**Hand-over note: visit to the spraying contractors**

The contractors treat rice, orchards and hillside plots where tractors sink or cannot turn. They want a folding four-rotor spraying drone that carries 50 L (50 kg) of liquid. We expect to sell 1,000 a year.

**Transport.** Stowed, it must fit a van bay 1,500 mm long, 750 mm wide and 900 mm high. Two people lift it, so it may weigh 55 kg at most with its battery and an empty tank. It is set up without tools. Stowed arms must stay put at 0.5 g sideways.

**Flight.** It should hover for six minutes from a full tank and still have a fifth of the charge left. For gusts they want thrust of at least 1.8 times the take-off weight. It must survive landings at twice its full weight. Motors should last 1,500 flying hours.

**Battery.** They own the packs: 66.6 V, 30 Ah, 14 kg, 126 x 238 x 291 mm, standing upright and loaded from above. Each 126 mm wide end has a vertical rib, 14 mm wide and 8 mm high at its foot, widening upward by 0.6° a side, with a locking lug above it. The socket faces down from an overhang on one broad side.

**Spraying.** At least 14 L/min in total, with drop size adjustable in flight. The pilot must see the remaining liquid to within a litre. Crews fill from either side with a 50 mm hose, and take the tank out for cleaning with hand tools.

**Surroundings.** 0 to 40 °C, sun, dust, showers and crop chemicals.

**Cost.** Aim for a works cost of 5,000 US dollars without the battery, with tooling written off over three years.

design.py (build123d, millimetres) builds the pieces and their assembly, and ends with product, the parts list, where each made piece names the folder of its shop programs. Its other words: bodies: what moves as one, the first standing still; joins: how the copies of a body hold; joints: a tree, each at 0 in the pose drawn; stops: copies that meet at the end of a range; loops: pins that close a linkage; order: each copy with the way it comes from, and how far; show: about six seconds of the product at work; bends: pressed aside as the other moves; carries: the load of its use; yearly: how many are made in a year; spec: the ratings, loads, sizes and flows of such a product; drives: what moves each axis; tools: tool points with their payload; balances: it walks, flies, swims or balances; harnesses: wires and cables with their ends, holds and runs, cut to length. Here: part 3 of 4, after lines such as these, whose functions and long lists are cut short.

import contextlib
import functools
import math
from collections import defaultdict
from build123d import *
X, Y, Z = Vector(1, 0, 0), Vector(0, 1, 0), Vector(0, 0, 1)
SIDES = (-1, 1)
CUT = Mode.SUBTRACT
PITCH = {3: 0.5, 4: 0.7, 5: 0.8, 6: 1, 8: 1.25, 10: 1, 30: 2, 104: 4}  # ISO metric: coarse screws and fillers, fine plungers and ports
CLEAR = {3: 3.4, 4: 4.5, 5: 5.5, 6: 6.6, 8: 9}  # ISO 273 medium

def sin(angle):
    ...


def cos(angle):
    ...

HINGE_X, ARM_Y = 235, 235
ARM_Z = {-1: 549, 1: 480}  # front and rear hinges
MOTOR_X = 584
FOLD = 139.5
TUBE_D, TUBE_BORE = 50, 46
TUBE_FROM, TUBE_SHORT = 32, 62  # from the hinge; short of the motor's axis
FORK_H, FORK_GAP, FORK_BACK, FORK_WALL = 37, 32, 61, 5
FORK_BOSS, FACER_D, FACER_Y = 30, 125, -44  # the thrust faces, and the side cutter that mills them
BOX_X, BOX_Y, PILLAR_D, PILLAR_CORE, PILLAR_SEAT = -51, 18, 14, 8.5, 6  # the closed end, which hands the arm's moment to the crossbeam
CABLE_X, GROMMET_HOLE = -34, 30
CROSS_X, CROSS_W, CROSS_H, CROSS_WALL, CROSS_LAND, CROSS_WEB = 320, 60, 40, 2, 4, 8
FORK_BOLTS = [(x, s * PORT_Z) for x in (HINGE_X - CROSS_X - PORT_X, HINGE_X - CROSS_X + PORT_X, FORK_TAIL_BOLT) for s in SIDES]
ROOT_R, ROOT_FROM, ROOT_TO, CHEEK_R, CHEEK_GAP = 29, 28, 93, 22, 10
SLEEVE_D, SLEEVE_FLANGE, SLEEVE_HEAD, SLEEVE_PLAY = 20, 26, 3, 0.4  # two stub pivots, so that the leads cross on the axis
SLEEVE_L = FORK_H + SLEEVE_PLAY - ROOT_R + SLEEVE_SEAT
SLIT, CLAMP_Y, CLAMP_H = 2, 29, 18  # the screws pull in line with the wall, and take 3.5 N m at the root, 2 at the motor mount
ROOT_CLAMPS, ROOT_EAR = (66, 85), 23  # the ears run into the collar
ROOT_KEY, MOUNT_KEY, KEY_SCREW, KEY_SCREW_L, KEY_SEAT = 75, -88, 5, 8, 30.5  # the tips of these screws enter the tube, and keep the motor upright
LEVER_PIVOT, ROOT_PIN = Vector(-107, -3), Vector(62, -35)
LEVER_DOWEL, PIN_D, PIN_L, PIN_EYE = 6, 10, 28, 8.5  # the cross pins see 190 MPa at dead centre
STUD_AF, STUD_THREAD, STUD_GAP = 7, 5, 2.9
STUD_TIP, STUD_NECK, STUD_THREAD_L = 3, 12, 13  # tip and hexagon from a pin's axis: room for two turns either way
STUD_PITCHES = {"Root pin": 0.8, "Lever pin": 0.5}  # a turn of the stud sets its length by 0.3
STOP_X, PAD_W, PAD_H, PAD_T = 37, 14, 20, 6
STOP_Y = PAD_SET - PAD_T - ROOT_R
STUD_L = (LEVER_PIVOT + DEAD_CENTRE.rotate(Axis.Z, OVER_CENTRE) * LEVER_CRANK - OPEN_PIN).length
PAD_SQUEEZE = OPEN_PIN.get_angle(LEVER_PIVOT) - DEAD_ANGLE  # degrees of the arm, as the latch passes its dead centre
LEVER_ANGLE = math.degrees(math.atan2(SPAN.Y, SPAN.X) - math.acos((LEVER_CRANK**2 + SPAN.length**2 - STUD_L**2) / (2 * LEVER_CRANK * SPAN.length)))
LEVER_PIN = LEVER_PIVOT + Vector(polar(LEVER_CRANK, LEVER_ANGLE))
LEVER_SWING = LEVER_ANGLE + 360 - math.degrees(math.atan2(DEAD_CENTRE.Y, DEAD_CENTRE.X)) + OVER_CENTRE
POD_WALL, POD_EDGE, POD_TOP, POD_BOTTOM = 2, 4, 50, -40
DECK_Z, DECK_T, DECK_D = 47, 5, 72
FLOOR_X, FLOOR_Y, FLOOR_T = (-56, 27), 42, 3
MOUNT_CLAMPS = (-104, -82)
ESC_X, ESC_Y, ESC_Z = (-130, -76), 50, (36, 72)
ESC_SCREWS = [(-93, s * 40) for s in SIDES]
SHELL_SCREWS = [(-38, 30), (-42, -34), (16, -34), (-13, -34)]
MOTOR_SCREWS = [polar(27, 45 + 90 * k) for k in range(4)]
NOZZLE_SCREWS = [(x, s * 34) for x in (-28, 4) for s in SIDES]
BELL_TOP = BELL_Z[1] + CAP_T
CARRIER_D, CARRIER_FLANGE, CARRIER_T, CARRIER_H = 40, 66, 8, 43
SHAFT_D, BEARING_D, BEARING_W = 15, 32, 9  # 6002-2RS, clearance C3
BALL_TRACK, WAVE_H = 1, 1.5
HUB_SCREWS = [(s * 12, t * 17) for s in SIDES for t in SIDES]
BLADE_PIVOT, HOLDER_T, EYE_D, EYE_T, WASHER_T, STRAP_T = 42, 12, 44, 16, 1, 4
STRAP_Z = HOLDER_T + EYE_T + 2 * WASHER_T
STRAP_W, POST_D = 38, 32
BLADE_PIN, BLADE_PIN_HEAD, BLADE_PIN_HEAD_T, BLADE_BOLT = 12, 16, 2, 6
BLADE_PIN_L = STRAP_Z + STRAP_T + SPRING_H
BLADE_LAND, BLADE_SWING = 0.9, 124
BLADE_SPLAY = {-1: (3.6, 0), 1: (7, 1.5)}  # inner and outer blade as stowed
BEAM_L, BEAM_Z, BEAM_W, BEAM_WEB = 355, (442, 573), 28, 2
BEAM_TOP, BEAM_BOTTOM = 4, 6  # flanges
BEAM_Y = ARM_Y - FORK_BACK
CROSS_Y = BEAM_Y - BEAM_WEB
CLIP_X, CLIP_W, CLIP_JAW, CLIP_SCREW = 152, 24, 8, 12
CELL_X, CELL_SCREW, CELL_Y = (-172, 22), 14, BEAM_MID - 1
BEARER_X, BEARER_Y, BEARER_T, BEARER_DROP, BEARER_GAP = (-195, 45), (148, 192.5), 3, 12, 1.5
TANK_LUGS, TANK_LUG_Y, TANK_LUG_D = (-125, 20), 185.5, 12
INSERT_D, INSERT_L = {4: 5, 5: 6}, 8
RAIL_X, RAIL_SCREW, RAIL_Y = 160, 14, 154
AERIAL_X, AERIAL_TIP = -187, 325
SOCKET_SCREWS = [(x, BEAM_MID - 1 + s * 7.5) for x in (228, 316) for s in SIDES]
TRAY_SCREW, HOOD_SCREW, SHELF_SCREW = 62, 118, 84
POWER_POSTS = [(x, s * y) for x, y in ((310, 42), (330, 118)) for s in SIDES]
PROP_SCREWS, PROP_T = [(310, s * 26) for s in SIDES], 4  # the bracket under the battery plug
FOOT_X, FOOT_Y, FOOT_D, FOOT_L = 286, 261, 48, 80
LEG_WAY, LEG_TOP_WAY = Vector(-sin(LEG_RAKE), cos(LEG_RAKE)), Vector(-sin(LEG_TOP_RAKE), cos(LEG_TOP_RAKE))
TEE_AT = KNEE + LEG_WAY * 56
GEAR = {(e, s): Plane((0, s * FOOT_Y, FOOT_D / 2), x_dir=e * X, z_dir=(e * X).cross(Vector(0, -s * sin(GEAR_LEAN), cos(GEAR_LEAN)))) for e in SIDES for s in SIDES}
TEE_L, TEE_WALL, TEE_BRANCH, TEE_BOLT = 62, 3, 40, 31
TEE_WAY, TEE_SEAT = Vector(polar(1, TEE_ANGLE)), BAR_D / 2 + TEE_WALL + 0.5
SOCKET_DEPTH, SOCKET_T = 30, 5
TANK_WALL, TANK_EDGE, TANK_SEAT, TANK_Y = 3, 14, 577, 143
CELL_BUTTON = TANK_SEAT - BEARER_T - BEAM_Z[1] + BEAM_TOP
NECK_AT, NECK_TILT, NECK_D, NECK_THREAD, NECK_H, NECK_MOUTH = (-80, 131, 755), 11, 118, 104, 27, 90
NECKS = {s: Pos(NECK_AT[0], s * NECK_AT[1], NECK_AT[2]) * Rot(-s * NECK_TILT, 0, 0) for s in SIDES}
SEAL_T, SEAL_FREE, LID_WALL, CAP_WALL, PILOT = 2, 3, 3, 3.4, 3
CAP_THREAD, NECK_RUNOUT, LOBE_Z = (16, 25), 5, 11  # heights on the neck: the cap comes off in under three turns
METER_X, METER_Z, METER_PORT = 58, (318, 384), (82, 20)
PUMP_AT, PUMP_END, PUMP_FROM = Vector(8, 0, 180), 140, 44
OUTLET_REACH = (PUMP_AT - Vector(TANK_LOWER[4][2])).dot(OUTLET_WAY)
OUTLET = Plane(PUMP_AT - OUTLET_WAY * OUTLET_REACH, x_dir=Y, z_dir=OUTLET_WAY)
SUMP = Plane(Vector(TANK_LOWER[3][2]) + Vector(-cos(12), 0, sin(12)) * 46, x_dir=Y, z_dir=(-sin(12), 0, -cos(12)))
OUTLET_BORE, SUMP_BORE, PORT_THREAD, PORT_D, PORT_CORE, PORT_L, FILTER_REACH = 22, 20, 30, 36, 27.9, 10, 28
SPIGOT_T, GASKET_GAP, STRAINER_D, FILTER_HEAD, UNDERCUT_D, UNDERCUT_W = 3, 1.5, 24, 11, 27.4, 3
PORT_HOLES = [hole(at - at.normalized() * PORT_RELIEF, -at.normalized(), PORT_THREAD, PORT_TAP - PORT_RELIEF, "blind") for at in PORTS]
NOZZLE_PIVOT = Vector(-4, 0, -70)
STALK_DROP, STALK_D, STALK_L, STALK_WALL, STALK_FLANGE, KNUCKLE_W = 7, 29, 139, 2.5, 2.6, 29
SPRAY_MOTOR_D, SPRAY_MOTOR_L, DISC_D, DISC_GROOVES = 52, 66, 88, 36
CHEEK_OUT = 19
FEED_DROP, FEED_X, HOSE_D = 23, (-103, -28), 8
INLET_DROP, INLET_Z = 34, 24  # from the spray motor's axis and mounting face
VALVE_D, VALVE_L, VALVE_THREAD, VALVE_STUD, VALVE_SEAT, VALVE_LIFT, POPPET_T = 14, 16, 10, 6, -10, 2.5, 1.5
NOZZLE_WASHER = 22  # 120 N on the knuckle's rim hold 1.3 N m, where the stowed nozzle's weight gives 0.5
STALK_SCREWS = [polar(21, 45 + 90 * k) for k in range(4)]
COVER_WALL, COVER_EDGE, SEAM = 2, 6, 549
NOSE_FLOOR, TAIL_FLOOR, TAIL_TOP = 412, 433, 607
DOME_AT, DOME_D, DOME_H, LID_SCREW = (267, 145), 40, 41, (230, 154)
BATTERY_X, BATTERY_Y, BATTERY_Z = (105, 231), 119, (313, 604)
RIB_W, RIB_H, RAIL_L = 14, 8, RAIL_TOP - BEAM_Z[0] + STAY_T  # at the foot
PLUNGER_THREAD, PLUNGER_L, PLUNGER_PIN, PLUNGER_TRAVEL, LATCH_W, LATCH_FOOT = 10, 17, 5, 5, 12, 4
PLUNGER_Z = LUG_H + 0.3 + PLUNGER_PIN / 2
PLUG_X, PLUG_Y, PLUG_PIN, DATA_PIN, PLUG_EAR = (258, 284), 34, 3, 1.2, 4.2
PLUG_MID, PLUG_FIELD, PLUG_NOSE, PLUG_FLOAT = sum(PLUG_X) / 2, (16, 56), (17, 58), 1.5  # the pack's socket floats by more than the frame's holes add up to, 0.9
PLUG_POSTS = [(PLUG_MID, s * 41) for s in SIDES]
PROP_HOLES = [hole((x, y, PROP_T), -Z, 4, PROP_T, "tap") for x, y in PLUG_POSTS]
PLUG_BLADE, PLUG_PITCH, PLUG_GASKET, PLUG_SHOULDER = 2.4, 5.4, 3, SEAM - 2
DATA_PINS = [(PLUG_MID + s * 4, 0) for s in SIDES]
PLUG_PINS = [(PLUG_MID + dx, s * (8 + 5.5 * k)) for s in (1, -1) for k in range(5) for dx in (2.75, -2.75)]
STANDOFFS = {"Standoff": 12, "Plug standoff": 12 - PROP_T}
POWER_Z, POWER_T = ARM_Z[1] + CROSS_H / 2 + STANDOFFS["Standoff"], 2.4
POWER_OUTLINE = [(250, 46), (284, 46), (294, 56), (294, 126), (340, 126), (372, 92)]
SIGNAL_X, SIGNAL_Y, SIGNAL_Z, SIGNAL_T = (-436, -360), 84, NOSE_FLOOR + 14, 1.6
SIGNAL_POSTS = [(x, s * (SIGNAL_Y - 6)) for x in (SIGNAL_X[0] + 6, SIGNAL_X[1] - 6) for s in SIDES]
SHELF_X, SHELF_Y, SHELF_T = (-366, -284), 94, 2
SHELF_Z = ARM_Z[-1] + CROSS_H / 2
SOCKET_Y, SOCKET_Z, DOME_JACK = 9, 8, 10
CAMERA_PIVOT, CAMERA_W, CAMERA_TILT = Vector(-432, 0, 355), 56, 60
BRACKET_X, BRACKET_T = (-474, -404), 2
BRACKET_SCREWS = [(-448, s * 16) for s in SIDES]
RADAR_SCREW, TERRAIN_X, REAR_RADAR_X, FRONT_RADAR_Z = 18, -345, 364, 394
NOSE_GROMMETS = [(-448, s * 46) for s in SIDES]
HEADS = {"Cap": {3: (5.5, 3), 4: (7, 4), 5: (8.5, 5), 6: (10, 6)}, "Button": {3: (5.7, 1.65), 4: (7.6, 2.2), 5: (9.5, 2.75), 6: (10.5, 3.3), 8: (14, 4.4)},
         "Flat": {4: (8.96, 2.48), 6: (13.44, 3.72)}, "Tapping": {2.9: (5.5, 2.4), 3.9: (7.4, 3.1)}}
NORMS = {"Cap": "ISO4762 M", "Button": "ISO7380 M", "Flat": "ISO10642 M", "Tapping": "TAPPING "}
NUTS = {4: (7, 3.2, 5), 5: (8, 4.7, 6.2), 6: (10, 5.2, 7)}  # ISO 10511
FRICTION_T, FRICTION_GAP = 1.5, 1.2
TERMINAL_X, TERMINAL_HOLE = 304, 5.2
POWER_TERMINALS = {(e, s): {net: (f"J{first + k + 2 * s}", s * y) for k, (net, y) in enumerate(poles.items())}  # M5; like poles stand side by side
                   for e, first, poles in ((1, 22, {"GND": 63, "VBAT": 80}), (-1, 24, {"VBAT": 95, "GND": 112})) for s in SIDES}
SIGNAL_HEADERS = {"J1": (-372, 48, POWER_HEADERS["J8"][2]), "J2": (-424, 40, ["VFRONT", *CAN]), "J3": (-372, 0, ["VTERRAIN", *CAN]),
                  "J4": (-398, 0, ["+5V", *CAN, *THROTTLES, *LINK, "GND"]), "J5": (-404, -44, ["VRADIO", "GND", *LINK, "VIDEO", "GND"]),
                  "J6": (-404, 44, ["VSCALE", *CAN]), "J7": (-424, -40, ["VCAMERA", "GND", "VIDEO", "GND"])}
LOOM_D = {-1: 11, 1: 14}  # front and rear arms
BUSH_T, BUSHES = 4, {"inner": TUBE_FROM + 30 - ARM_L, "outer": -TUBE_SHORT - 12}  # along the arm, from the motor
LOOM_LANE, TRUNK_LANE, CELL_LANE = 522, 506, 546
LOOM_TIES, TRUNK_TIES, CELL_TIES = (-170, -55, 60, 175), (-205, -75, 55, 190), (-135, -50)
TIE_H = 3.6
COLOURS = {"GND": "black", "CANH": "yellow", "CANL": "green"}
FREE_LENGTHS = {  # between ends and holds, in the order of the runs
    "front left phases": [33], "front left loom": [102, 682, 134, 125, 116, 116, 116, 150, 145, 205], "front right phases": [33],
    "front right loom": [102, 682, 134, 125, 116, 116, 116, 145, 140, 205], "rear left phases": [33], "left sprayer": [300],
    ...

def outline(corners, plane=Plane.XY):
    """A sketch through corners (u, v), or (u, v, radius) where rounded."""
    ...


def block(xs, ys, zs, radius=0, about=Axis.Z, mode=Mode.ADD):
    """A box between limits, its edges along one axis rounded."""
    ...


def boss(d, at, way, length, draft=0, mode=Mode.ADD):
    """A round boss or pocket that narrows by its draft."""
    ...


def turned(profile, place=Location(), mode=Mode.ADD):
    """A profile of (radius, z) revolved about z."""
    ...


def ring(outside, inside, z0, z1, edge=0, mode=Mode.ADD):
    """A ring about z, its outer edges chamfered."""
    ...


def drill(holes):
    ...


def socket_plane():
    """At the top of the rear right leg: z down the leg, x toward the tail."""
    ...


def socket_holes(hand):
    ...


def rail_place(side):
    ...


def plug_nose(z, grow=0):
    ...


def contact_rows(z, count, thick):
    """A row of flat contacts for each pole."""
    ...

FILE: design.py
def make_battery_plug():
    """Ten power blades and two data pins; its ears are screwed to the frame through the board."""
    foot, root = POWER_Z + POWER_T, SEAM + COVER_WALL
    with BuildPart() as plug:
        block(PLUG_X, (-PLUG_Y, PLUG_Y), (foot, PLUG_SHOULDER), 3)
        extrude(plug_nose(PLUG_SHOULDER), root - PLUG_SHOULDER)
        extrude(contact_rows(root, 5, PLUG_BLADE), 19)
        chamfer(plug.edges().group_by(Axis.Z)[-1], 0.9)
        for x, y in DATA_PINS:
            boss(2, (x, y, root), Z, 14)
        for x, y in PLUG_POSTS:
            block((x - 8, x + 8), (0, y + math.copysign(5, y)), (foot, foot + PLUG_EAR), 3)
            boss(4.3, (x, y, foot), Z, PLUG_EAR, mode=CUT)
    return plug.part


def make_plug_gasket():
    with BuildPart() as gasket:
        block(PLUG_X, (-PLUG_Y, PLUG_Y), (0, PLUG_GASKET), 3)
        extrude(plug_nose(0), PLUG_GASKET, mode=CUT)
    return gasket.part


def make_plug_bracket():
    """Takes the force of plugging and unplugging into the rear crossbeam."""
    bar, stem = PLUG_POSTS[1][1] + 6, PROP_SCREWS[1][1] + 8
    half = [(PLUG_MID - 8, bar, 4), (PLUG_MID + 19, bar, 4), (PLUG_MID + 30, stem, 4), (CROSS_X + 16, stem, 4)]
    with BuildPart() as bracket:
        extrude(outline([*half, *[(p[0], -p[1], p[2]) for p in half[::-1]]]), PROP_T)
        block((PLUG_MID + 6, CROSS_X + 6), (-18, 18), (0, PROP_T), 5, mode=CUT)
        for x, y in PROP_SCREWS:
            boss(CLEAR[4], (x, y, 0), Z, PROP_T, mode=CUT)
        drill(PROP_HOLES)
    return bracket.part


def make_power_board():
    with BuildPart() as board:
        extrude(outline([*POWER_OUTLINE, *[(x, -y) for x, y in POWER_OUTLINE[::-1]]]), POWER_T)
        terminals = [(TERMINAL_X, y) for poles in POWER_TERMINALS.values() for _, y in poles.values()]
        for places, d in ((POWER_POSTS + PLUG_POSTS, 4.3), (PLUG_PINS, PLUG_PIN), (DATA_PINS, DATA_PIN), (terminals, TERMINAL_HOLE)):
            for x, y in places:
                boss(d, (x, y, 0), Z, POWER_T, mode=CUT)
    return board.part


def make_signal_board():
    with BuildPart() as board:
        block(SIGNAL_X, (-SIGNAL_Y, SIGNAL_Y), (0, SIGNAL_T))
        for x, y in SIGNAL_POSTS:
            boss(3.2, (x, y, 0), Z, SIGNAL_T, mode=CUT)
    return board.part


def make_avionics_shelf():
    with BuildPart() as shelf:
        block(SHELF_X, (-SHELF_Y, SHELF_Y), (0, SHELF_T), 6)
        for s in SIDES:
            boss(CLEAR[4], (-CROSS_X, s * SHELF_SCREW, 0), Z, SHELF_T, mode=CUT)
        for y in (-54, 0, 54):
            block((-340, -310), (y - 9, y + 9), (0, SHELF_T), 5, mode=CUT)
    return shelf.part


def jack(at, way, d=6.35, depth=4):
    """A round socket, sunk flush in a case: SMA, if no size is given."""
    turned([(d / 2, 0), (d / 2 + 1.5, 0), (d / 2 + 1.5, depth), (d / 2, depth)], facing(at, way), CUT)


def module(length, width, height, headers=(), jacks=()):
    """A sealed, ribbed electronics case, with JST GH sockets (mouth, way in, pins) and SMA jacks (mouth, way in)."""
    with BuildPart() as case:
        block((-length / 2, length / 2), (-width / 2, width / 2), (0, height), 4)
        chamfer(case.edges().group_by(Axis.Z)[-1], 1.5)
        with Locations((0, 0, height)), GridLocations(6, 0, 6, 1):
            Box(2.5, width - 14, 2, mode=CUT)
        for at, way, pins in headers:
            with BuildSketch(Plane(at, Y if way.X else X, way)):
                Rectangle(1.25 * pins + 1.6, 4.6)
            extrude(amount=3.2, mode=CUT)
        for at, way in jacks:
            jack(at, way)
    return case.part


def make_flight_controller():
    return module(72, 50, 22, [((-36, 0, SOCKET_Z), X, len(SIGNAL_HEADERS["J4"][2]))])


def make_radio():
    return module(64, 42, 16, [((-32, 0, SOCKET_Z), X, len(SIGNAL_HEADERS["J5"][2]))], [((32, s * SOCKET_Y, SOCKET_Z), -X) for s in SIDES])


def make_weighing_box():
    return module(64, 44, 18, [((-32, 0, SOCKET_Z), X, 4), *[((32, s * SOCKET_Y, SOCKET_Z), -X, 8) for s in SIDES]])


def make_rtk_receiver():
    return module(60, 36, 14, [((0, 0, 14), -Z, 4)], [((s * 30, 10, 7), -s * X) for s in SIDES])


def make_rtk_aerial():
    with BuildPart() as dome:
        turned([(0, 0), (DOME_D / 2, 0), (DOME_D / 2 - 3.5, DOME_H, 4), (0, DOME_H)])
        jack((0, -DOME_JACK, 0), Z)
    return dome.part


def make_rod_aerial():
    with BuildPart() as rod:
        turned([(0, 6), (3, 6), (3, 0), (6, 0), (6, -24), (5, -27), (4.5, AERIAL_TIP - BEAM_Z[0], 2), (0, AERIAL_TIP - BEAM_Z[0])])
    return rod.part


def radar(length, width, height, offset=0):
    with BuildPart() as case:
        block((offset - length / 2, offset + length / 2), (-width / 2, width / 2), (-height, 0), 6)
        chamfer(case.edges().group_by(Axis.Z)[0], 3)
        for s in SIDES:
            boss(3, (0, s * RADAR_SCREW, 0), -Z, 8, mode=CUT)
        boss(19, (0, 0, 0), -Z, 4, mode=CUT)
    return case.part


def make_terrain_radar():
    return radar(56, 76, 17)


def make_front_radar():
    return radar(56, 76, 20, -16)


def make_rear_radar():
    with BuildPart() as case:
        add(radar(28, 84, 30))
        for s in SIDES:
            block((-7, 7), (s * 40, s * 42), (-23, -7), 3, Axis.Y, CUT)
    return case.part


def make_camera():
    with BuildPart() as camera:
        block((-46, 15.5), (-CAMERA_W / 2, CAMERA_W / 2), (-22, 19), 13, Axis.X)
        fillet(camera.edges().group_by(Axis.X)[0], 4)
        block((-46, -44), (-10, 10), (-11, 9), 3, Axis.X, CUT)
        boss(12, (-44, 0, -1), -X, 1.5, 30)
        for s in SIDES:
            block((-46, -45), (s * 15, s * 21), (-8, 6), 2.5, Axis.X, CUT)
            boss(4.2, (0, 0, 0), s * Y, CAMERA_W / 2, mode=CUT)
            for angle in (-57, 57 + CAMERA_TILT):  # pegs that meet the bracket's ears
                boss(3, (15 * sin(angle), s * (CAMERA_W / 2 - 3), 15 * cos(angle)), s * Y, 6)
    return camera.part


def make_nose_bracket():
    t, inner, top = BRACKET_T, CAMERA_W / 2 + FRICTION_GAP, NOSE_FLOOR
    with BuildPart() as bracket:
        half = [(inner + t, top, 2 * t), (inner + t, CAMERA_PIVOT.Z), (inner, CAMERA_PIVOT.Z), (inner, top - t, t)]
        extrude(outline([*half, *[(-p[0], *p[1:]) for p in half[::-1]]], Plane.YZ.offset(CAMERA_PIVOT.X)), 11, both=True)
        x0, x1 = BRACKET_X
        extrude(outline([(x1, top), (x0, top, 2 * t), (x0, FRONT_RADAR_Z - 8), (x0 + t, FRONT_RADAR_Z - 8), (x0 + t, top - t, t), (x1, top - t)], Plane.XZ), 24, both=True)
        for s in SIDES:
            boss(22, CAMERA_PIVOT + Y * s * inner, s * Y, t)
            boss(4.3, CAMERA_PIVOT + Y * s * inner, s * Y, t, mode=CUT)
            boss(CLEAR[3], (x0, s * RADAR_SCREW, FRONT_RADAR_Z), X, t, mode=CUT)
        for x, y in BRACKET_SCREWS:
            boss(CLEAR[4], (x, y, top), -Z, t, mode=CUT)
    return bracket.part


def make_screw(kind, d, length):
    across, high = HEADS[kind][d]
    r, head = d / 2, across / 2
    crown = {"Cap": [(r, 0), (head, 0), (head, high), (0, high)], "Flat": [(r, -high), (head, 0), (0, 0)]}.get(
        kind, [(r, 0), (head, 0), (head, 0.3 * high), (0.5 * head, high), (0, high)])
    with BuildPart() as screw:
        turned([(0, -length), (r, -length), *crown])
        with BuildSketch(Plane.XY.offset(crown[-1][1])):
            RegularPolygon(0.36 * d, 6)
        extrude(amount=-0.55 * high, mode=CUT)
    return screw.part


def make_blade_screw():
    """With its captive washer."""
    with BuildPart() as screw:
        add(Pos(0, 0, 1.6) * make_screw("Button", BLADE_BOLT, 10))
        ring(18, 0, 0, 1.6)
    return screw.part

def make_lock_nut(d):
    flats, high, over = NUTS[d]
    with BuildPart() as nut:
        with BuildSketch():
            RegularPolygon(flats / 2, 6, major_radius=False)
        extrude(amount=high)
        boss(0.94 * flats, Z * high, Z, over - high, 15)
        boss(d, (0, 0, 0), Z, over, mode=CUT)
    return nut.part


def make_ring(outside, inside, high):
    with BuildPart() as plain:
        ring(outside, inside, 0, high)
    return plain.part


def make_blade_washer():
    return make_ring(STRAP_W, BLADE_PIN + 0.3, WASHER_T)


def make_friction_washer():
    return make_ring(13, 5.2, FRICTION_T)


def make_nozzle_washer():
    return make_ring(NOZZLE_WASHER, 5.2, FRICTION_T)


def make_front_loom_bush():
    return make_ring(TUBE_BORE + 0.6, LOOM_D[-1], BUSH_T)


def make_rear_loom_bush():
    return make_ring(TUBE_BORE + 0.6, LOOM_D[1], BUSH_T)


def make_shaft_collar():
    return make_ring(20, CLEAR[6], 3)


def make_insert(d):
    with BuildPart() as insert:
        ring(INSERT_D[d], d, -INSERT_L, 0)
    return insert.part


def make_lever_dowel():
    with BuildPart() as dowel:
        ring(LEVER_DOWEL, 0, 0, 24, 0.6)
    return dowel.part


def make_grommet(bore, hole_d):
    r, seat, lip = bore / 2, hole_d / 2, 0.55 * hole_d
    with BuildPart() as grommet:
        turned([(r, 2), (seat - 0.5, 2), (lip, 0), (seat, 0), (seat, -2), (seat + 1.5, -2), (seat + 1, -4), (r, -4)])
    return grommet.part


def make_standoff(high):
    with BuildPart() as post:
        with BuildSketch():
            RegularPolygon(3.5, 6, major_radius=False)
        extrude(amount=high)
        boss(4, (0, 0, 0), -Z, 6)
        boss(4, Z * high, -Z, high - 1.5, mode=CUT)
    return post.part


def make_load_cell():
    with BuildPart() as cell:
        block((-19, 19), (-11, 11), (-12, 0), 4)
        boss(10, (0, 0, 0), Z, CELL_BUTTON)
        boss(4, Z * CELL_BUTTON, -Z, 9, mode=CUT)
        for s in SIDES:
            boss(3, X * s * CELL_SCREW, -Z, 8, mode=CUT)
    return cell.part


def make_tie_mount():
    with BuildPart() as mount:
        block((-6, 6), (-6, 6), (0, 1), 1.5)
        block((-4, 4), (-2.5, 2.5), (1, TIE_H))
        block((-2, 2), (-3, 3), (1, 2.5), mode=CUT)
    return mount.part


PLACES, BODIES, SCREWS = defaultdict(list), defaultdict(list, frame=[]), {}
ORDER, JOINS, JOINTS, LOOPS, STOPS, DRIVES, BENDS, FLOWS = [[]], [], [], [], [], [], [], []


class Station:
    """A frame on one body, in which pieces are fitted in the order of assembly."""

    def __init__(self, frame=Location(), body="frame"):
        self.frame, self.body = frame, body

    def at(self, place, body=None):
        return Station(self.frame * place, body or self.body)

    def point(self, p=(0, 0, 0)):
        return [round(v, 3) for v in (self.frame * Pos(Vector(p))).position]

    def way(self, v):
        return [round(c, 6) for c in (self.frame * Pos(Vector(v).normalized())).position - self.frame.position]

    def put(self, piece, place=Location(), way=Z, travel=40, **joins):
        PLACES[piece].append(self.frame * place)
        copy = f"{piece}-{len(PLACES[piece])}"
        BODIES[self.body].append(copy)
        JOINS.extend([copy, other, kind] for kind, other in joins.items())
        if way is None:
            ORDER[-1][-1]["put"].append(copy)
        else:
            ORDER[-1].append({"put": [copy], "from": self.way(way), "travel": travel} if ORDER[-1] else {"put": [copy]})
        return copy

    def screw(self, kind, d, length, at, out, **joins):
        piece = f"{kind} screw {'M' * (kind != 'Tapping')}{d}x{length}"
        SCREWS[piece] = (kind, d, length)
        return self.put(piece, facing(at, out), out, length + 2, **joins)

    def nut(self, d, at, out):
        return self.put(f"Lock nut M{d}", facing(at, out), out, 12)

    def hinge(self, name, on, axis=Z, **more):
        JOINTS.append({"name": name, "type": "hinge", "on": on.body, "moves": self.body, "at": self.point(), "axis": self.way(axis), **more})

    @contextlib.contextmanager
    def group(self, name, way, travel):
        ORDER.append([])
        yield
        steps = ORDER.pop()
        ORDER[-1] += [{"group": name, "steps": steps}, {"put": ["@" + name], "from": self.way(way), "travel": travel}]


def facing(at, way, across=None):
    return Plane(Vector(at), x_dir=across, z_dir=way).location


def fitted(**how):
    """The last piece goes in otherwise than by one straight move."""
    ORDER[-1][-1] = {"put": ORDER[-1][-1]["put"], **how}


BASE = Station()
HAND, END = {-1: "left", 1: "right"}, {-1: "front", 1: "rear"}
CORNERS = [(e, s) for e in SIDES for s in SIDES]
KNOWN, SPREAD = {}, {-1: {}, 1: {}}


def fit_rail(s):
    rail, reach = BASE.at(rail_place(s)), RAIL_Y - BATTERY_Y
    rail.put("Battery rail", travel=RAIL_L + 10)
    rail.put("Rail stay", Pos(0, 0, -RAIL_L), -Z)
    rail.put("Latch block", facing((0, reach + LATCH_W / 2, 0), -Y, X))
    for k in SIDES:
        rail.screw("Button", 4, 14, (k * RAIL_SCREW, reach, LATCH_FOOT), Z)
        rail.screw("Button", 4, 8, (k * RAIL_SCREW, reach, -RAIL_L), -Z)
    plunger = rail.at(facing((0, reach + LATCH_W / 2, PLUNGER_Z), Y, X))
    pin = plunger.at(Location(), f"{HAND[s]} battery catch")
    body = plunger.put("Plunger body")
    KNOWN["catch", s] = pin.put("Plunger pin", way=None)
    pin.hinge(pin.body, BASE, type="slide", range=[0, PLUNGER_TRAVEL], holds_by=[body, KNOWN["catch", s]])


def fit_frame():
    BASE.put("Front crossbeam", Pos(-CROSS_X, 0, ARM_Z[-1]))
    for s in SIDES:
        out = s * Y
        BASE.put(f"Side beam {HAND[s]}", way=out)
        if s < 0:
            BASE.put("Rear crossbeam", Pos(CROSS_X, 0, ARM_Z[1]), Y)
        for e in SIDES:
            hinge = hinge_station(e, s)
            fork = KNOWN["fork", e, s] = hinge.put("Hinge fork", way=-Y)
            for x, z in FORK_BOLTS:
                hinge.screw("Cap", 6, 16 if x > 0 else 60, (x, FORK_BACK - FORK_WALL if x > 0 else BOX_Y, z), -Y)
                if x > 0:
                    hinge.put("Lock nut M6", facing((x, FORK_BACK + BEAM_WEB, z), Y, X), Y, 30)
            opened = hinge.at(Rot(0, 0, -FOLD))
            KNOWN["pad", e, s] = opened.put("Stop pad", facing((STOP_X, STOP_Y, 0), Y, X), Y, 20, glue=fork)
            KNOWN["grommet", e, s] = hinge.put(f"{END[e].title()} arm grommet", facing((CABLE_X, FORK_BACK, 0), -Y), Y, 30, press=f"Side beam {HAND[s]}-1")
            BASE.put("Arm clip", facing((-e * CLIP_X, s * ARM_Y, ARM_Z[e]), X, s * Z), out)
            KNOWN["clip", e, s] = ORDER[-1][-1]["put"][0]
            for k in SIDES:
                BASE.screw("Cap", 4, 12, (-e * CLIP_X, s * (BEAM_Y + 4), ARM_Z[e] + k * CLIP_SCREW), out)
                BASE.nut(4, (-e * CLIP_X, s * CROSS_Y, ARM_Z[e] + k * CLIP_SCREW), -out)
        for x in CELL_X:
            KNOWN["cell", x, s] = BASE.put("Load cell", Pos(x, s * CELL_Y, BEAM_Z[1] - BEAM_TOP), -Z, 20)
            fitted(path=[[0, 0, -12], [0, -s * 50, 0]])
            for k in SIDES:
                BASE.screw("Button", 3, 8, (x + k * CELL_SCREW, s * CELL_Y, BEAM_Z[1]), Z)
        BASE.put(f"Tank bearer {HAND[s]}", Pos(0, 0, TANK_SEAT))
        for x in CELL_X:
            BASE.screw("Flat", 4, 10, (x, s * CELL_Y, TANK_SEAT), Z)
        fit_rail(s)
        KNOWN["aerial", s] = BASE.put("Rod aerial", Pos(AERIAL_X, s * CELL_Y, BEAM_Z[0]), -Z, 20)
        for z, xs in ((LOOM_LANE, LOOM_TIES), (CELL_LANE, CELL_TIES), (TRUNK_LANE, TRUNK_TIES if s > 0 else TRUNK_TIES[-1:])):
            for x in xs:
                KNOWN["tie", x, s, z] = BASE.put("Tie mount", facing((x, s * CROSS_Y, z), -out, X), -out, 10, glue=f"Side beam {HAND[s]}-1")


def fit_gear():
    def tee_station(e, s):
        gear = GEAR[e, s]
        along = gear.from_local_coords(LEG_WAY) - gear.origin
        return BASE.at(facing(gear.from_local_coords(TEE_AT), along.cross(-s * Y), along))

    def side_loop(s):
        rear = BASE.at(GEAR[1, s].location)
        skid = rear.put("Skid")
        for e in SIDES:
            rear.put("Foot", facing((e * FOOT_X, 0, 0), X), glue=skid)
            fitted(along=skid)
        for e in SIDES:
            tee = tee_station(e, s).put("Leg tee", way=X, glue=skid)
            leg = BASE.at(GEAR[e, s].location).put("Leg", way=LEG_WAY, glue=tee)
            top = socket_plane()
            socket = BASE.at(facing(*[Vector(e * v.X, s * v.Y, v.Z) for v in (top.origin, top.z_dir, top.x_dir)]))
            socket.put(f"Leg socket {'A' if e * s > 0 else 'B'}", way=-Z, clamp=leg)
            pinch = socket_holes(e * s)[-1]
            socket.screw("Cap", 4, 20, pinch["at"], -pinch["way"])
            socket.put("Lock nut M4", facing(pinch["at"] + pinch["way"] * pinch["depth"], pinch["way"], Z), pinch["way"], 12)

    with BASE.group("landing gear", -Z, 60):
        side_loop(-1)
        for e in SIDES:
            x, _, z = tee_station(e, -1).point()
            BASE.put("Crossbar", facing((x, 0, z), Y, tee_station(e, -1).way(Z)), Y)
        with BASE.group("right skid", Y, 40):
            side_loop(1)
        for e, s in CORNERS:
            tee, bolt = tee_station(e, s), TEE_WAY * TEE_BOLT
            up = Z * math.copysign(1, tee.way(Z)[2])
            tee.screw("Button", 4, 35, bolt + up * TEE_SEAT, up)
            tee.nut(4, bolt - up * TEE_SEAT, -up)
    for e, s in CORNERS:
        for x, y in SOCKET_SCREWS:
            BASE.screw("Cap", 4, 10, (e * x, s * y, BEAM_Z[0] - SOCKET_T), -Z)


def fit_nose():
    inside, under = NOSE_FLOOR + COVER_WALL, ARM_Z[-1] - CROSS_H / 2 - COVER_WALL
    with BASE.group("nose", -Z, 60):
        BASE.put("Nose tray")
        for x, y in [*NOSE_GROMMETS, (TERRAIN_X, 0)]:
            KNOWN["seal", x, y] = BASE.put("Tray grommet", Pos(x, y, inside), -Z, 6, press="Nose tray-1")
        BASE.put("Terrain radar", Pos(TERRAIN_X, 0, NOSE_FLOOR), -Z)
        for s in SIDES:
            BASE.screw("Button", 3, 8, (TERRAIN_X, s * RADAR_SCREW, inside), Z)
        BASE.put("Nose bracket", way=-Z)
        for x, y in BRACKET_SCREWS:
            BASE.screw("Cap", 4, 10, (x, y, NOSE_FLOOR - BRACKET_T), -Z)
            BASE.nut(4, (x, y, inside), Z)
        BASE.put("Front radar", facing((BRACKET_X[0], 0, FRONT_RADAR_Z), X, -Z), -X)
        for s in SIDES:
            BASE.screw("Button", 3, 8, (BRACKET_X[0] + BRACKET_T, s * RADAR_SCREW, FRONT_RADAR_Z), X)
        camera = BASE.at(Pos(CAMERA_PIVOT), "camera")
        camera.put("Camera", way=-Z)
        for s in SIDES:
            washer = BASE.put("Friction washer", facing(CAMERA_PIVOT + Y * s * CAMERA_W / 2, s * Y), -Z)
        ear = Y * (CAMERA_W / 2 + FRICTION_GAP + BRACKET_T)
        BASE.screw("Cap", 4, 70, CAMERA_PIVOT - ear, -Y)
        BASE.nut(4, CAMERA_PIVOT + ear, Y)
        camera.hinge("camera tilt", BASE, -Y, range=[0, CAMERA_TILT], holds_by=[washer, "Camera-1"])
        BASE.put("Signal board", Pos(0, 0, SIGNAL_Z), Z, 140)
        for x, y in SIGNAL_POSTS:
            KNOWN["signal board"] = BASE.screw("Tapping", 2.9, 9.5, (x, y, SIGNAL_Z + SIGNAL_T), Z)
    for s in SIDES:
        BASE.screw("Button", 4, 8, (-CROSS_X, s * TRAY_SCREW, under), -Z)
    shelf = BASE.put("Avionics shelf", Pos(0, 0, SHELF_Z))
    for s in SIDES:
        BASE.screw("Button", 4, 8, (-CROSS_X, s * SHELF_SCREW, SHELF_Z + SHELF_T), Z)
    for piece, y in (("Radio", -54), ("Flight controller", 0), ("Weighing box", 54)):
        BASE.put(piece, Pos(sum(SHELF_X) / 2, y, SHELF_Z + SHELF_T), glue=shelf)


def fit_tail():
    top = ARM_Z[1] + CROSS_H / 2
    with BASE.group("tail", -Z, 60):
        BASE.put("Tail tray")
        BASE.put("Tray grommet", Pos(REAR_RADAR_X, 0, TAIL_FLOOR + COVER_WALL), -Z, 6, press="Tail tray-1")
        BASE.put("Rear radar", Pos(REAR_RADAR_X, 0, TAIL_FLOOR), -Z)
        for s in SIDES:
            BASE.screw("Button", 3, 8, (REAR_RADAR_X, s * RADAR_SCREW, TAIL_FLOOR + COVER_WALL), Z)
    for s in SIDES:
        BASE.screw("Button", 4, 8, (CROSS_X, s * TRAY_SCREW, ARM_Z[1] - CROSS_H / 2 - COVER_WALL), -Z)
    BASE.put("RTK receiver", facing((CROSS_X - CROSS_W / 2, 0, ARM_Z[1]), -X, Y), Z, 80, glue="Rear crossbeam-1")
    for x, y in POWER_POSTS:
        BASE.put("Standoff", Pos(x, y, top))
    BASE.put("Plug bracket", Pos(0, 0, top))
    for x, y in PROP_SCREWS:
        BASE.screw("Button", 4, 8, (x, y, top + PROP_T), Z)
    for x, y in PLUG_POSTS:
        BASE.put("Plug standoff", Pos(x, y, top + PROP_T))
    with BASE.group("power", Z, 80):
        board = BASE.put("Power board", Pos(0, 0, POWER_Z))
        plug = BASE.put("Battery plug", solder=board)
        BASE.put("Plug gasket", Pos(0, 0, PLUG_SHOULDER), glue=plug)
    for x, y in PLUG_POSTS:
        BASE.screw("Cap", 4, 12, (x, y, POWER_Z + POWER_T + PLUG_EAR), Z)
    for x, y in POWER_POSTS:
        KNOWN["power board"] = BASE.screw("Button", 4, 8, (x, y, POWER_Z + POWER_T), Z)


def hinge_station(e, s):
    return BASE.at(facing((e * HINGE_X, s * ARM_Y, ARM_Z[e]), e * s * Z, -e * X))


def pod_station(e, s):
    return BASE.at(Pos(-e * MOTOR_X, s * ARM_Y, ARM_Z[e]) * Rot(0, 0, 90 + 90 * e), f"{END[e]} {HAND[s]} arm")


def fit_motor(pod, name):
    base = pod.at(Pos(0, 0, DECK_Z))
    rotor = base.at(Rot(0, 0, 90), f"{name} rotor")
    with base.group(f"{name} motor", Z, 40):
        carrier = base.put("Stator carrier")
        races = []
        for z, way in ((0, -Z), (CARRIER_H - BEARING_W, Z)):
            outer = base.put("Bearing outer ring", Pos(0, 0, z), way, 20)
            races.append(rotor.put("Bearing inner ring", Pos(0, 0, z), None))
            if not z:
                JOINS.append([outer, carrier, "glue"])
                rotor.put("Bearing spacer", Pos(0, 0, BEARING_W))
                base.put("Bearing spring", Pos(0, 0, CARRIER_H - BEARING_W - WAVE_H))
        stator = KNOWN["stator", name] = base.put("Motor stator", glue=carrier)
        with rotor.group(f"{name} bell", Z, 60):
            cap = KNOWN["bell", name] = rotor.put("Bell cap")
            shaft = rotor.put("Rotor shaft", travel=60, press=cap)
            magnets = rotor.put("Magnet ring", way=-Z, travel=50, glue=cap)
        JOINS.extend([race, shaft, "press"] for race in races)
        rotor.put("Shaft collar", Pos(0, 0, -3), -Z, 10)
        rotor.screw("Cap", 6, 16, (0, 0, -3), -Z, glue=shaft)
    for x, y in MOTOR_SCREWS:
        pod.screw("Cap", 5, 12, (x, y, DECK_Z - DECK_T), -Z, glue=carrier)
    rotor.hinge(f"{name} rotor", pod)
    # Hover at 99 kg takes 243 N a rotor: 1970 rpm, 12.7 N m, 44 A. The peak torque turns the propeller at 2900 rpm, for 525 N.
    DRIVES.append({"joint": f"{name} rotor", "by": [stator, magnets], "rated": 14, "peak": 28, "speed": 17400})
    return rotor.at(Pos(0, 0, BELL_TOP))


def fit_propeller(hub, e, s, name):
    with hub.group(f"{name} holder", Z, 40):
        holder = hub.put("Blade holder")
        pins = [hub.put("Blade pin", Pos(k * BLADE_PIVOT, 0), -Z, press=holder) for k in SIDES]
    for x, y in HUB_SCREWS:
        hub.screw("Cap", 5, 14, (x, y, 6), Z, glue=KNOWN["bell", name])
    for k, which, splay in zip((e * s, -e * s), ("inner", "outer"), BLADE_SPLAY[e]):
        pivot = hub.at(Pos(k * BLADE_PIVOT, 0, HOLDER_T))
        pivot.put("Blade washer")
        heading = 90 + e * s * splay
        blade = pivot.at(Pos(0, 0, WASHER_T + EYE_T / 2) * Rot(0, 0, heading), f"{name} {which} blade")
        hand = "CCW" if e * s < 0 else "CW"
        with blade.group(blade.body, Z, 40):
            copy = blade.put(f"Blade {hand}", overmould=blade.put(f"Blade core {hand}"))
        washer = pivot.put("Blade washer", Pos(0, 0, WASHER_T + EYE_T))
        spread = SPREAD[e][blade.body] = 90 - 90 * k - heading
        blade.hinge(blade.body, hub, range=sorted((0, spread + math.copysign(BLADE_SWING, spread))), holds_by=[washer, copy])
    hub.put("Blade strap", Pos(0, 0, STRAP_Z))
    for k, pin in zip(SIDES, pins):
        hub.put("Disc spring", Pos(k * BLADE_PIVOT, 0, STRAP_Z + STRAP_T))
        hub.put("Blade screw", Pos(k * BLADE_PIVOT, 0, BLADE_PIN_L), glue=pin)


def fit_nozzle(pod, s):
    stalk = pod.at(Pos(NOZZLE_PIVOT), f"{HAND[s]} nozzle")
    head = stalk.at(facing((-STALK_L, 0, -STALK_DROP), -X, Z))
    disc = head.at(Location(), f"{HAND[s]} disc")
    inlet = head.at(Pos(-INLET_DROP, 0, INLET_Z))
    poppet = inlet.at(Location(), f"{HAND[s]} valve")
    pod.put("Nozzle bracket", way=-Z)
    for x, y in NOZZLE_SCREWS:
        pod.screw("Cap", 3, 10, (x, y, POD_BOTTOM - 3), -Z)
    with stalk.group(stalk.body, -Z, 50):
        tube = stalk.put("Nozzle stalk")
        motor = KNOWN["sprayer", s] = head.put("Spray motor")
        shaft = disc.put("Spray shaft", way=None)
        for x, y in STALK_SCREWS:
            head.screw("Button", 3, 8, (x, y, -2.5), -Z)
        KNOWN["valve", s] = inlet.put("Drip valve", way=-Z, travel=10)
        poppet.put("Valve poppet", way=None)
        disc.put("Spray disc", Pos(0, 0, SPRAY_MOTOR_L))
        disc.put("Disc washer", Pos(0, 0, SPRAY_MOTOR_L + 16))
        disc.screw("Button", 3, 8, (0, 0, SPRAY_MOTOR_L + 16.8), Z, glue=shaft)
    for k in SIDES:
        washer = pod.put("Nozzle washer", facing(NOZZLE_PIVOT + Y * k * KNUCKLE_W / 2, k * Y), -Z)
    pod.screw("Button", 5, 45, NOZZLE_PIVOT - Y * s * CHEEK_OUT, -s * Y)
    KNOWN["nozzle", s] = pod.nut(5, NOZZLE_PIVOT + Y * s * CHEEK_OUT, s * Y)
    stalk.hinge(stalk.body, pod, -Y, range=[0, 90], holds_by=[washer, tube])
    disc.hinge(disc.body, stalk)
    poppet.hinge(poppet.body, stalk, type="slide", range=[0, VALVE_LIFT], holds_by="load")
    FLOWS.append({"of": "water", "bar": 1.4, "in": inlet.point(Z * (2 - VALVE_L)), "out": head.point((-14, 0, SPRAY_MOTOR_L - 2)), "open": {poppet.body: VALVE_LIFT}, "shut": {poppet.body: 0}})
    DRIVES.append({"joint": disc.body, "by": [motor, shaft], "rated": 0.28, "peak": 0.45, "speed": 54000})  # 8 L/min at 9000 rpm takes 0.24 N m


def fit_hinge(e, s):
    name, hinge, pod = f"{END[e]} {HAND[s]}", hinge_station(e, s), pod_station(e, s)
    arm = hinge.at(Location(), pod.body)
    lever = hinge.at(Pos(LEVER_PIVOT) * Rot(0, 0, LEVER_ANGLE), f"{name} lever")
    stud = hinge.at(facing(ROOT_PIN, Z, LEVER_PIN - ROOT_PIN), f"{name} stud")
    for k in SIDES:
        hinge.put("Pivot bush", facing((0, 0, k * FORK_BOSS), k * Z), k * Z, 10, press=KNOWN["fork", e, s])
    with arm.group(f"{name} root", -Y, 200):
        root = arm.put("Arm root")
        pin = stud.put("Root pin")
        stud.put("Latch stud", facing((0, 0, 0), X, Z), X, 20, glue=pin)
        with stud.group(lever.body, X, 20):
            lever.put("Latch lever")
            stud.put("Lever pin", Pos(STUD_L, 0))
    for k in SIDES:
        arm.put("Pivot shim", facing((0, 0, k * ROOT_R), k * Z), -Y, 50)
        arm.put("Pivot sleeve", facing((0, 0, k * (FORK_H + SLEEVE_PLAY)), k * Z), k * Z, SLEEVE_L + 1, press=root)
        arm.screw("Flat", 6, 30, (0, 0, k * (FORK_H + SLEEVE_PLAY + SLEEVE_HEAD)), k * Z, glue=root)
        hinge.put("Lever dowel", facing(LEVER_PIVOT + Z * k * FORK_H, -k * Z), k * Z, 25, press=KNOWN["fork", e, s])
    return e, s, root, arm, lever, stud


def fit_arm(e, s, root, arm, lever, stud):
    name, hinge, pod = f"{END[e]} {HAND[s]}", hinge_station(e, s), pod_station(e, s)
    with arm.group(arm.body, X, 720):
        tube = arm.put("Arm tube", facing((TUBE_FROM, 0, 0), X, e * s * Z), clamp=root)
        for k, (which, x) in zip(SIDES, BUSHES.items()):
            KNOWN[which, name] = pod.put(f"{END[e].title()} loom bush", facing((x - BUSH_T / 2, 0, 0), X), k * X, press=tube)
        KNOWN["mount", name] = pod.put("Motor mount", way=X, travel=70, clamp=tube)
        pod.screw("Button", KEY_SCREW, KEY_SCREW_L, (MOUNT_KEY, 0, -KEY_SEAT), -Z)
        for x in MOUNT_CLAMPS:
            pod.screw("Cap", 5, 30, (x, CLAMP_Y, -CLAMP_H), -Z)
        hub = fit_motor(pod, name)
        KNOWN["esc", name] = pod.put("Speed controller")
        for x, y in ESC_SCREWS:
            pod.screw("Cap", 4, 30, (x, y, ESC_Z[0] + 24), Z)
        for k in SIDES:
            pod.put(f"Pod shell {HAND[-k]}", way=k * Y, travel=90)
            for x, z in SHELL_SCREWS:
                pod.screw("Button", 3, 8, (x, k * (FLOOR_Y + POD_WALL), z), k * Y)
        if e > 0:
            fit_nozzle(pod, s)
    away = -Z * s  # from the other arm of this side
    for k in SIDES:
        arm.screw("Button", KEY_SCREW, KEY_SCREW_L, (ROOT_KEY, 0, k * KEY_SEAT), k * Z)  # the arm is swung out a little for the driver
    for x in ROOT_CLAMPS:
        arm.screw("Cap", 5, 55, Vector(x, CLAMP_Y) + away * ROOT_EAR, away)
        KNOWN["hinged", name] = arm.put("Lock nut M5", facing(Vector(x, CLAMP_Y) - away * ROOT_EAR, -away, X), -away, 10)
    arm.hinge(f"{name} fold", BASE, -Z, range=[0, FOLD + PAD_SQUEEZE], holds_by=[KNOWN["clip", e, s], tube])  # folded; open, the latch holds it
    lever.hinge(f"{name} latch", BASE, -Z, range=[0, LEVER_SWING], holds_by=[KNOWN["pad", e, s], root])
    stud.hinge(stud.body, arm)
    LOOPS.append({"between": [stud.body, lever.body], "at": hinge.point(LEVER_PIN), "axis": hinge.way(Z)})
    STOPS.append({"joint": f"{name} fold", "at": FOLD, "between": [root, KNOWN["pad", e, s]]})
    BENDS.append([KNOWN["clip", e, s], tube])
    return hub, e, s, name


def fit_covers():
    with BASE.group("hood", Z, 80):
        hood = BASE.put("Hood")
        for s in SIDES:
            BASE.put("Insert", Pos(-CROSS_X, s * HOOD_SCREW, SHELF_Z) * Rot(180, 0, 0), -Z, 30, press=hood)
    with BASE.group("tail cover", Z, 60):
        cover = BASE.put("Tail cover")
        for s in SIDES:
            KNOWN["dome", s] = BASE.put("RTK aerial", Pos(DOME_AT[0], s * DOME_AT[1], TAIL_TOP) * Rot(0, 0, 90 - 90 * s), glue=cover)
    for s in SIDES:
        BASE.screw("Cap", 4, 50, (-CROSS_X, s * HOOD_SCREW, ARM_Z[-1] - CROSS_H / 2 - COVER_WALL), -Z)
        BASE.screw("Button", 4, 8, (LID_SCREW[0], s * LID_SCREW[1], BEAM_Z[1] + COVER_WALL), Z)


def fit_tank():
    outlet = BASE.at(OUTLET.location)
    tee, pad_z = outlet.at(Pos(0, 0, OUTLET_REACH)), sum(METER_Z) / 2 + 22
    lugs = [Vector(x, s * TANK_LUG_Y, TANK_SEAT) for x in TANK_LUGS for s in SIDES]
    with BASE.group("tank", Z, 460):
        tank = BASE.put("Tank")
        for at in lugs:
            lug = BASE.put("Tank lug", facing(at, -Z, X), -Z, weld=tank)
            BASE.put("Tank insert", facing(at - Z * BEARER_DROP, -Z), -Z, 20, press=lug)
        with outlet.group("outlet", Z, 40):  # screwed tight first, then hot-plate welded with the pumps' ports crosswise
            outlet.put("Outlet spigot", weld=tank)
            outlet.put("Port gasket", Pos(0, 0, SPIGOT_T))
            tee.put("Outlet tee")
        BASE.put("Meter pad", facing((METER_X, 0, pad_z), X, Y), X, 60, weld=tank)
        BASE.at(SUMP.location).put("Level sensor", travel=80, press=tank)
        for neck in NECKS.values():
            BASE.at(neck).put("Filler neck", weld=tank)
        tee.put("Strainer", travel=70)
        tee.put("Port gasket", Pos(0, 0, FILTER_REACH))
        tee.put("Filter cap", Pos(0, 0, FILTER_REACH))
        for s in SIDES:
            BASE.put("Port gasket", facing(PUMP_AT + Y * s * PUMP_FROM, s * Y), s * Y)
            unit = BASE.put(f"Pump {HAND[s]}", Pos(PUMP_AT), s * Y)
            wheel = BASE.at(facing(PUMP_AT, s * Y), f"{HAND[s]} pump")
            DRIVES.append({"joint": wheel.body, "by": [unit, wheel.put("Impeller", way=None)], "rated": 0.055, "peak": 0.11, "speed": 54000})
            wheel.hinge(wheel.body, BASE)
        BASE.put("Flow meter", way=X, travel=50)
        for s in SIDES:
            BASE.screw("Tapping", 3.9, 13, (METER_X + 14, s * 35, pad_z), X)
    for at in lugs:
        BASE.screw("Button", 5, 10, at - Z * (BEARER_DROP + BEARER_T), -Z)
    for s in SIDES:
        cap = BASE.at(NECKS[s], f"{HAND[s]} cap")
        with cap.group(cap.body, Z, 40):
            lid = cap.put("Filler cap")
            cap.put("Cap seal", Pos(0, 0, NECK_H + SEAL_T - SEAL_FREE), -Z, press=lid)
            cap.put("Vent valve", Pos(0, 0, NECK_H + SEAL_T + LID_WALL), press=lid)
        cap.hinge(cap.body, BASE, type="screw", pitch=PITCH[NECK_THREAD], range=[0, 360 * (NECK_H - CAP_THREAD[0]) / PITCH[NECK_THREAD]], comes_out=True)


def fit_all():
    fit_frame()
    fit_nose()
    fit_tail()
    hinges = [fit_hinge(e, s) for e, s in CORNERS[::-1]]
    hubs = [fit_arm(*hinge) for hinge in hinges]
    fit_gear()
    fit_tank()
    fit_covers()
    for hub in hubs:
        fit_propeller(*hub)
    battery = BASE.put("Battery", travel=330)
    ORDER[-1][-1]["aside"] = {KNOWN["catch", s]: [0, s * PLUNGER_TRAVEL, 0] for s in SIDES}  # its lugs push the plungers back, which then spring in over them
    JOINS.extend([battery, f"Battery rail-{k}", "rests"] for k in (1, 2))
    # The arms of a side cross: the rear one opens first and its blades are spread, then the front one passes over it.
    # On a slope, one side is opened at a time.
    for joint in JOINTS:
        which, hand, *kind = joint["name"].split()
        rear_open = {f"rear {hand} fold": FOLD} | {blade: angle for blade, angle in SPREAD[1].items() if hand in blade}
        if "blade" in kind:
            joint["after"] = {f"rear {hand} fold": 90} if which == "rear" else rear_open | {f"front {hand} fold": FOLD}
        elif which == "front" and kind in (["fold"], ["latch"]):
            joint["after"] = rear_open


def thread(male, d, start, way, length, pitch=None):
    return {"male": male, "d": d, "pitch": pitch or PITCH[d], "from": list(Vector(start)), "to": list(Vector(start) + way * length)}


def made(piece, material, finish, **more):
    return piece, {"folder": piece.lower().replace(" ", "_"), "material": material, "finish": finish, **more}


def bought(piece, name, finish=None, grams=None, **more):
    return piece, {"bought": name, **({"finish": finish} if finish else {}), **({"grams": grams} if grams else {}), **more}


CAST, EXTRUDED, NYLON, STAINLESS = "aluminium A356", "aluminium 6061-T6", "PA6-GF30", "stainless steel 303"
BLACK, CHARCOAL, GREY, DARK, NATURAL = "#1d1e20 paint", "#38393c plastic", "#6b6e73 plastic", "#222325 plastic", "#cfcfd0 plastic"
ANODISED = "#232426 anodised"
MOTOR = "frameless outer-rotor brushless motor 12624, 50 rpm/V, 80 V, 3 kW"
SPRAYER = "sealed brushless atomiser motor with driver and liquid inlet, 80 V, 300 W, 500 W peak"
PUMP = "brushless motor with driver and magnetic-drive impeller pump, 80 V 60 W, 8 L/min at 1.4 bar"
VALVE = "spring check valve, opens at 0.2 bar, 8 mm push-in to M10 x 1 with O-ring, PP and FKM"
PLUNGER = "spring index plunger M10 x 1, pin 5, travel 5, 5 to 14 N, with rest position, stainless"
RADAR_THREADS = [thread(False, 3, (0, s * RADAR_SCREW, 0), -Z, 8) for s in SIDES]
PIECES = dict([
    *[made(piece, EXTRUDED, ANODISED) for piece in ("Side beam left", "Side beam right", "Front crossbeam", "Rear crossbeam", "Stator carrier", "Blade strap", "Tank bearer left", "Tank bearer right",
                                                    "Rail stay", "Latch block", "Plug bracket")],
    *[made(piece, EXTRUDED, "#2c2d2f paint") for piece in ("Skid", "Leg", "Crossbar")],
    *[made(piece, CAST, BLACK) for piece in ("Hinge fork", "Arm root", "Motor mount", "Leg socket A", "Leg socket B", "Blade holder")],
    made("Latch lever", CAST, "#3c3d40 paint"),
    made("Bell cap", "aluminium A380", "#2c2d2f paint"),
    *[made(pin, "alloy steel 42CrMo4", "zinc steel", threads=[thread(False, STUD_THREAD, (-PIN_D / 2, 0, 0), X, PIN_D, pitch)]) for pin, pitch in STUD_PITCHES.items()],
    made("Latch stud", "alloy steel 42CrMo4", "zinc steel",
         threads=[thread(True, STUD_THREAD, -Z * STUD_TIP, Z, STUD_THREAD_L), thread(True, STUD_THREAD, Z * (STUD_L + STUD_TIP), -Z, STUD_THREAD_L, STUD_PITCHES["Lever pin"])]),
    made("Pivot sleeve", STAINLESS, "stainless steel"),
    made("Blade pin", "alloy steel 42CrMo4", "zinc steel"),
    *[made(piece, STAINLESS, "stainless steel") for piece in ("Rotor shaft", "Bearing spacer")],
    made("Shaft collar", "stainless steel 304", "stainless steel"),
    made("Pivot shim", "acetal (POM)", DARK),
    made("Blade washer", "acetal (POM)", GREY),
    *[made(piece, "rubber EPDM", "black rubber") for piece in ("Friction washer", "Nozzle washer")],
    *[made(f"{which} loom bush", "rubber EPDM", "black rubber") for which in ("Front", "Rear")],
    *[made(piece, "foam", "black rubber") for piece in ("Cap seal", "Plug gasket")],  # closed-cell EPDM, squeezed by a third
    made("Foot", "rubber EPDM", "#303133 rubber"),
    made("Arm clip", "TPU", DARK),
    *[made(piece, NYLON, CHARCOAL) for piece in ("Pod shell left", "Pod shell right", "Nozzle bracket", "Nozzle stalk", "Battery rail")],
    made("Leg tee", CAST, "#2c2d2f paint"),
    *[made(piece, NYLON, "#47484b plastic") for piece in ("Blade CCW", "Blade CW", "Blade core CCW", "Blade core CW")],
    made("Spray disc", "acetal (POM)", CHARCOAL),
    *[made(piece, "ASA", GREY) for piece in ("Hood", "Nose tray")],
    *[made(piece, "ASA", "#4a4c50 plastic") for piece in ("Tail cover", "Tail tray")],
    *[made(piece, "HDPE", NATURAL) for piece in ("Tank", "Meter pad", "Tank lug")],
    made("Filler neck", "HDPE", NATURAL, threads=[thread(True, NECK_THREAD, Z * NECK_H, -Z, NECK_H - NECK_RUNOUT)]),
    made("Filler cap", "PP", DARK, threads=[thread(False, NECK_THREAD, Z * CAP_THREAD[0], Z, CAP_THREAD[1] - CAP_THREAD[0])]),
    made("Outlet spigot", "HDPE", DARK, threads=[thread(True, PORT_THREAD, Z * (SPIGOT_T + GASKET_GAP + PORT_L), -Z, PORT_L)]),
    made("Outlet tee", "PP", DARK, threads=[thread(False, h["d"], h["at"], h["way"], h["depth"]) for h in PORT_HOLES]),
    made("Filter cap", "PP", DARK, threads=[thread(True, PORT_THREAD, -Z * PORT_L, Z, PORT_L - 0.3)]),
    *[made(piece, "aluminium 5052-H32", ANODISED) for piece in ("Avionics shelf", "Nose bracket")],
    *[made(piece, "FR4", "green plastic") for piece in ("Power board", "Signal board")],
    bought("Arm tube", "roll-wrapped carbon fibre tube 50 x 46 with an insulating glass ply at the ends, cut to length and drilled", "#343538 plastic", 340, material="carbon fibre"),
    bought("Motor stator", MOTOR, "copper", 1050),
    bought("Magnet ring", MOTOR, "#2c2d2f paint", 480),
    *[bought(f"Bearing {which} ring", "BEARING 6002") for which in ("inner", "outer")],
    bought("Speed controller", "potted FOC speed controller, 18S 80 V, 60 A continuous, 150 A peak, CAN and PWM", BLACK, 330),
    bought("Spray motor", SPRAYER, "#2c2d2f paint", 230,
           threads=[thread(False, VALVE_THREAD, (-INLET_DROP, 0, INLET_Z), Z, VALVE_STUD + 2), *[thread(False, 3, (x, y, 0), Z, 8) for x, y in STALK_SCREWS]]),
    bought("Spray shaft", SPRAYER, "stainless steel", 11, threads=[thread(False, 3, (0, 0, SPRAY_MOTOR_L + 15.8), -Z, 9.8)]),
    bought("Drip valve", VALVE, NATURAL, 4, threads=[thread(True, VALVE_THREAD, (0, 0, 0), Z, VALVE_STUD)]),
    bought("Valve poppet", VALVE, DARK, 0.2),

    *[bought(f"Pump {HAND[s]}", PUMP, CHARCOAL, 310, threads=[thread(True, PORT_THREAD, Y * s * PUMP_FROM, -s * Y, PORT_L - 1)]) for s in SIDES],
    bought("Impeller", PUMP, GREY, 20),
    bought("Flow meter", "twin flow meter 1 to 10 L/min with spray controller, CAN", DARK, 140),
    bought("Level sensor", "float level switch in a rubber drain plug", "#38393c rubber", 60, material="rubber EPDM"),
    bought("Strainer", "mesh strainer 24 x 57, 50 mesh", "stainless steel", 8),
    bought("Vent valve", "push-in rubber breather valve for a 12 mm hole", "black rubber", 4, material="rubber EPDM"),
    bought("Port gasket", "flat gasket 36 x 30 x 1.8, EPDM", "black rubber", 1, material="rubber EPDM"),
    bought("Battery", "smart lithium battery 18S 66.6 V 30 Ah with protection board, thermistor, fuse, power switch, CAN and a floating socket", "#55575b plastic", 14000),
    bought("Battery plug", "blade battery connector 300 A with two data pins and screw ears, board mount", "copper", 130),
    bought("Plunger body", PLUNGER, "stainless steel", 10, threads=[thread(True, PLUNGER_THREAD, (0, 0, 0), -Z, PLUNGER_L)]),
    bought("Plunger pin", PLUNGER, DARK, 10),
    bought("Flight controller", "agricultural flight controller with IMU and compass, 5 V 2.5 W", "#8a1c1c paint", 110),
    bought("Radio", "2.4 GHz control, telemetry and video radio, 12 V 2 W", BLACK, 60),
    bought("Weighing box", "four-channel load cell junction box, CAN, 12 V 0.5 W", "#24507a plastic", 55),
    bought("RTK receiver", "dual-aerial RTK receiver, CAN, 12 V 1 W", BLACK, 45),
    bought("RTK aerial", "helical GNSS aerial with adhesive base", "#4a4c50 plastic", 25),
    bought("Rod aerial", "2.4 GHz rod aerial with M6 stud", DARK, 18, threads=[thread(True, 6, (0, 0, 0), Z, 6)]),
    *[bought(f"{which} radar", f"24 GHz {which.lower()} radar, CAN, 12 V 1.5 W", DARK, 90, threads=RADAR_THREADS) for which in ("Terrain", "Front", "Rear")],
    bought("Camera", "FPV camera with two lamps, 12 V 1.5 W", CHARCOAL, 85),
    bought("Load cell", "button load cell 50 kg", "aluminium", 35, threads=[thread(False, 4, Z * CELL_BUTTON, -Z, 9), *[thread(False, 3, X * s * CELL_SCREW, -Z, 8) for s in SIDES]]),
    *[bought(piece, f"hexagon standoff M4 x {high}, male-female", "brass", high / 3, threads=[thread(True, 4, (0, 0, 0), -Z, 6), thread(False, 4, Z * high, -Z, high - 1.5)])
      for piece, high in STANDOFFS.items()],
    *[bought(f"{END[e].title()} arm grommet", f"slit rubber grommet for a {GROMMET_HOLE} mm hole in a 2 mm panel, bore {d}", "black rubber", 4, material="rubber") for e, d in LOOM_D.items()],
    bought("Tie mount", "self-adhesive cable tie mount 12 x 12", DARK, 0.3),
    bought("Tray grommet", "slit rubber grommet for a 12 mm hole in a 2 mm panel, bore 3.3", "black rubber", 1, material="rubber"),
    bought("Blade screw", f"button head screw M{BLADE_BOLT} x 10, class 10.9, with a captive washer 18 x 1.6", "blackened steel", 6, threads=[thread(True, BLADE_BOLT, (0, 0, 0), -Z, 8.4)]),
    bought("Disc spring", "disc spring DIN 2093 C, 25 x 12.2 x 0.7, 600 N, stainless", "stainless steel", 2),
    bought("Bearing spring", "wave spring washer 31.5 x 26.5 for a 6002 bearing, 3 high when free, 100 N at 1.5", "stainless steel", 1),
    bought("Pivot bush", "PTFE-lined wrapped bush 20 x 22 x 7", "zinc steel", 3),
    bought("Disc washer", "large washer M3, ISO 7093", "stainless steel", 0.4),
    bought("Stop pad", f"polyurethane rubber strip {PAD_H} x {PAD_T}, 95 Shore A, cut to length", "black rubber", 1, material="rubber"),
    bought("Lever dowel", "ISO2338 6x24"),
    bought("Insert", "INSERT M4x8"),
    bought("Tank insert", "INSERT M5x8"),
    *[bought(f"Lock nut M{d}", f"ISO10511 M{d}") for d in NUTS],
])

fit_all()
PIECES.update(bought(piece, f"{NORMS[kind]}{d}x{length}") for piece, (kind, d, length) in SCREWS.items())


HARNESSES = []


def end(on, at, out, row, by="lead", station=BASE, **more):
    return {"on": on, "by": by, "at": station.point(at), "out": station.way(out), "row": station.way(row), **more}


def socket(board, ref, **more):
    return {"board": f"{board} board-1", "ref": ref, **more}


def hold(at, along, station=BASE, **how):
    return {"at": station.point(at), "along": station.way(along), **how}


def ties(xs, s, z, d, **more):
    return {f"tie{k}": hold((x, s * (CROSS_Y - TIE_H - d / 2), z), X, tie=KNOWN["tie", x, s, z], **more) for k, x in enumerate(xs, 1)}


def wires(nets, a, b, size="AWG26", amps=0.2, first=1):
    """One wire a net, from pin first of end a to pin 1 of end b, and so on."""
    supply = lambda net: net[0] in "+V" and net != "VIDEO"
    return [[net, f"{a}.{first + k}", f"{b}.{k + 1}", f"{size} silicone {COLOURS.get(net, 'red' if supply(net) else 'white')}", amps if supply(net) or net == "GND" else 0.02]
            for k, net in enumerate(nets)]


def harness(name, after, ends, holds, runs, wired=(), cables=()):
    """A run is (cover, ends, holds and points in turn); its free lengths come from the table."""
    lengths, laid = iter(FREE_LENGTHS.get(name, ())), []
    for cover, *stops in runs:
        via = []
        for stop in stops[:-1]:
            via += [stop, next(lengths, 0)] if isinstance(stop, str) else [list(stop)]
        laid.append({"via": [*via, stops[-1]], **({"cover": cover} if cover else {})})
    HARNESSES.append({"name": name, "after": after, "ends": ends, "holds": holds, "runs": laid, "wires": list(wired), "cables": list(cables)})


def hose(a, b, d=HOSE_D, bore=6):
    return {"kind": f"white PU hose {d}x{bore}", "d": d, "from": a, "to": b}
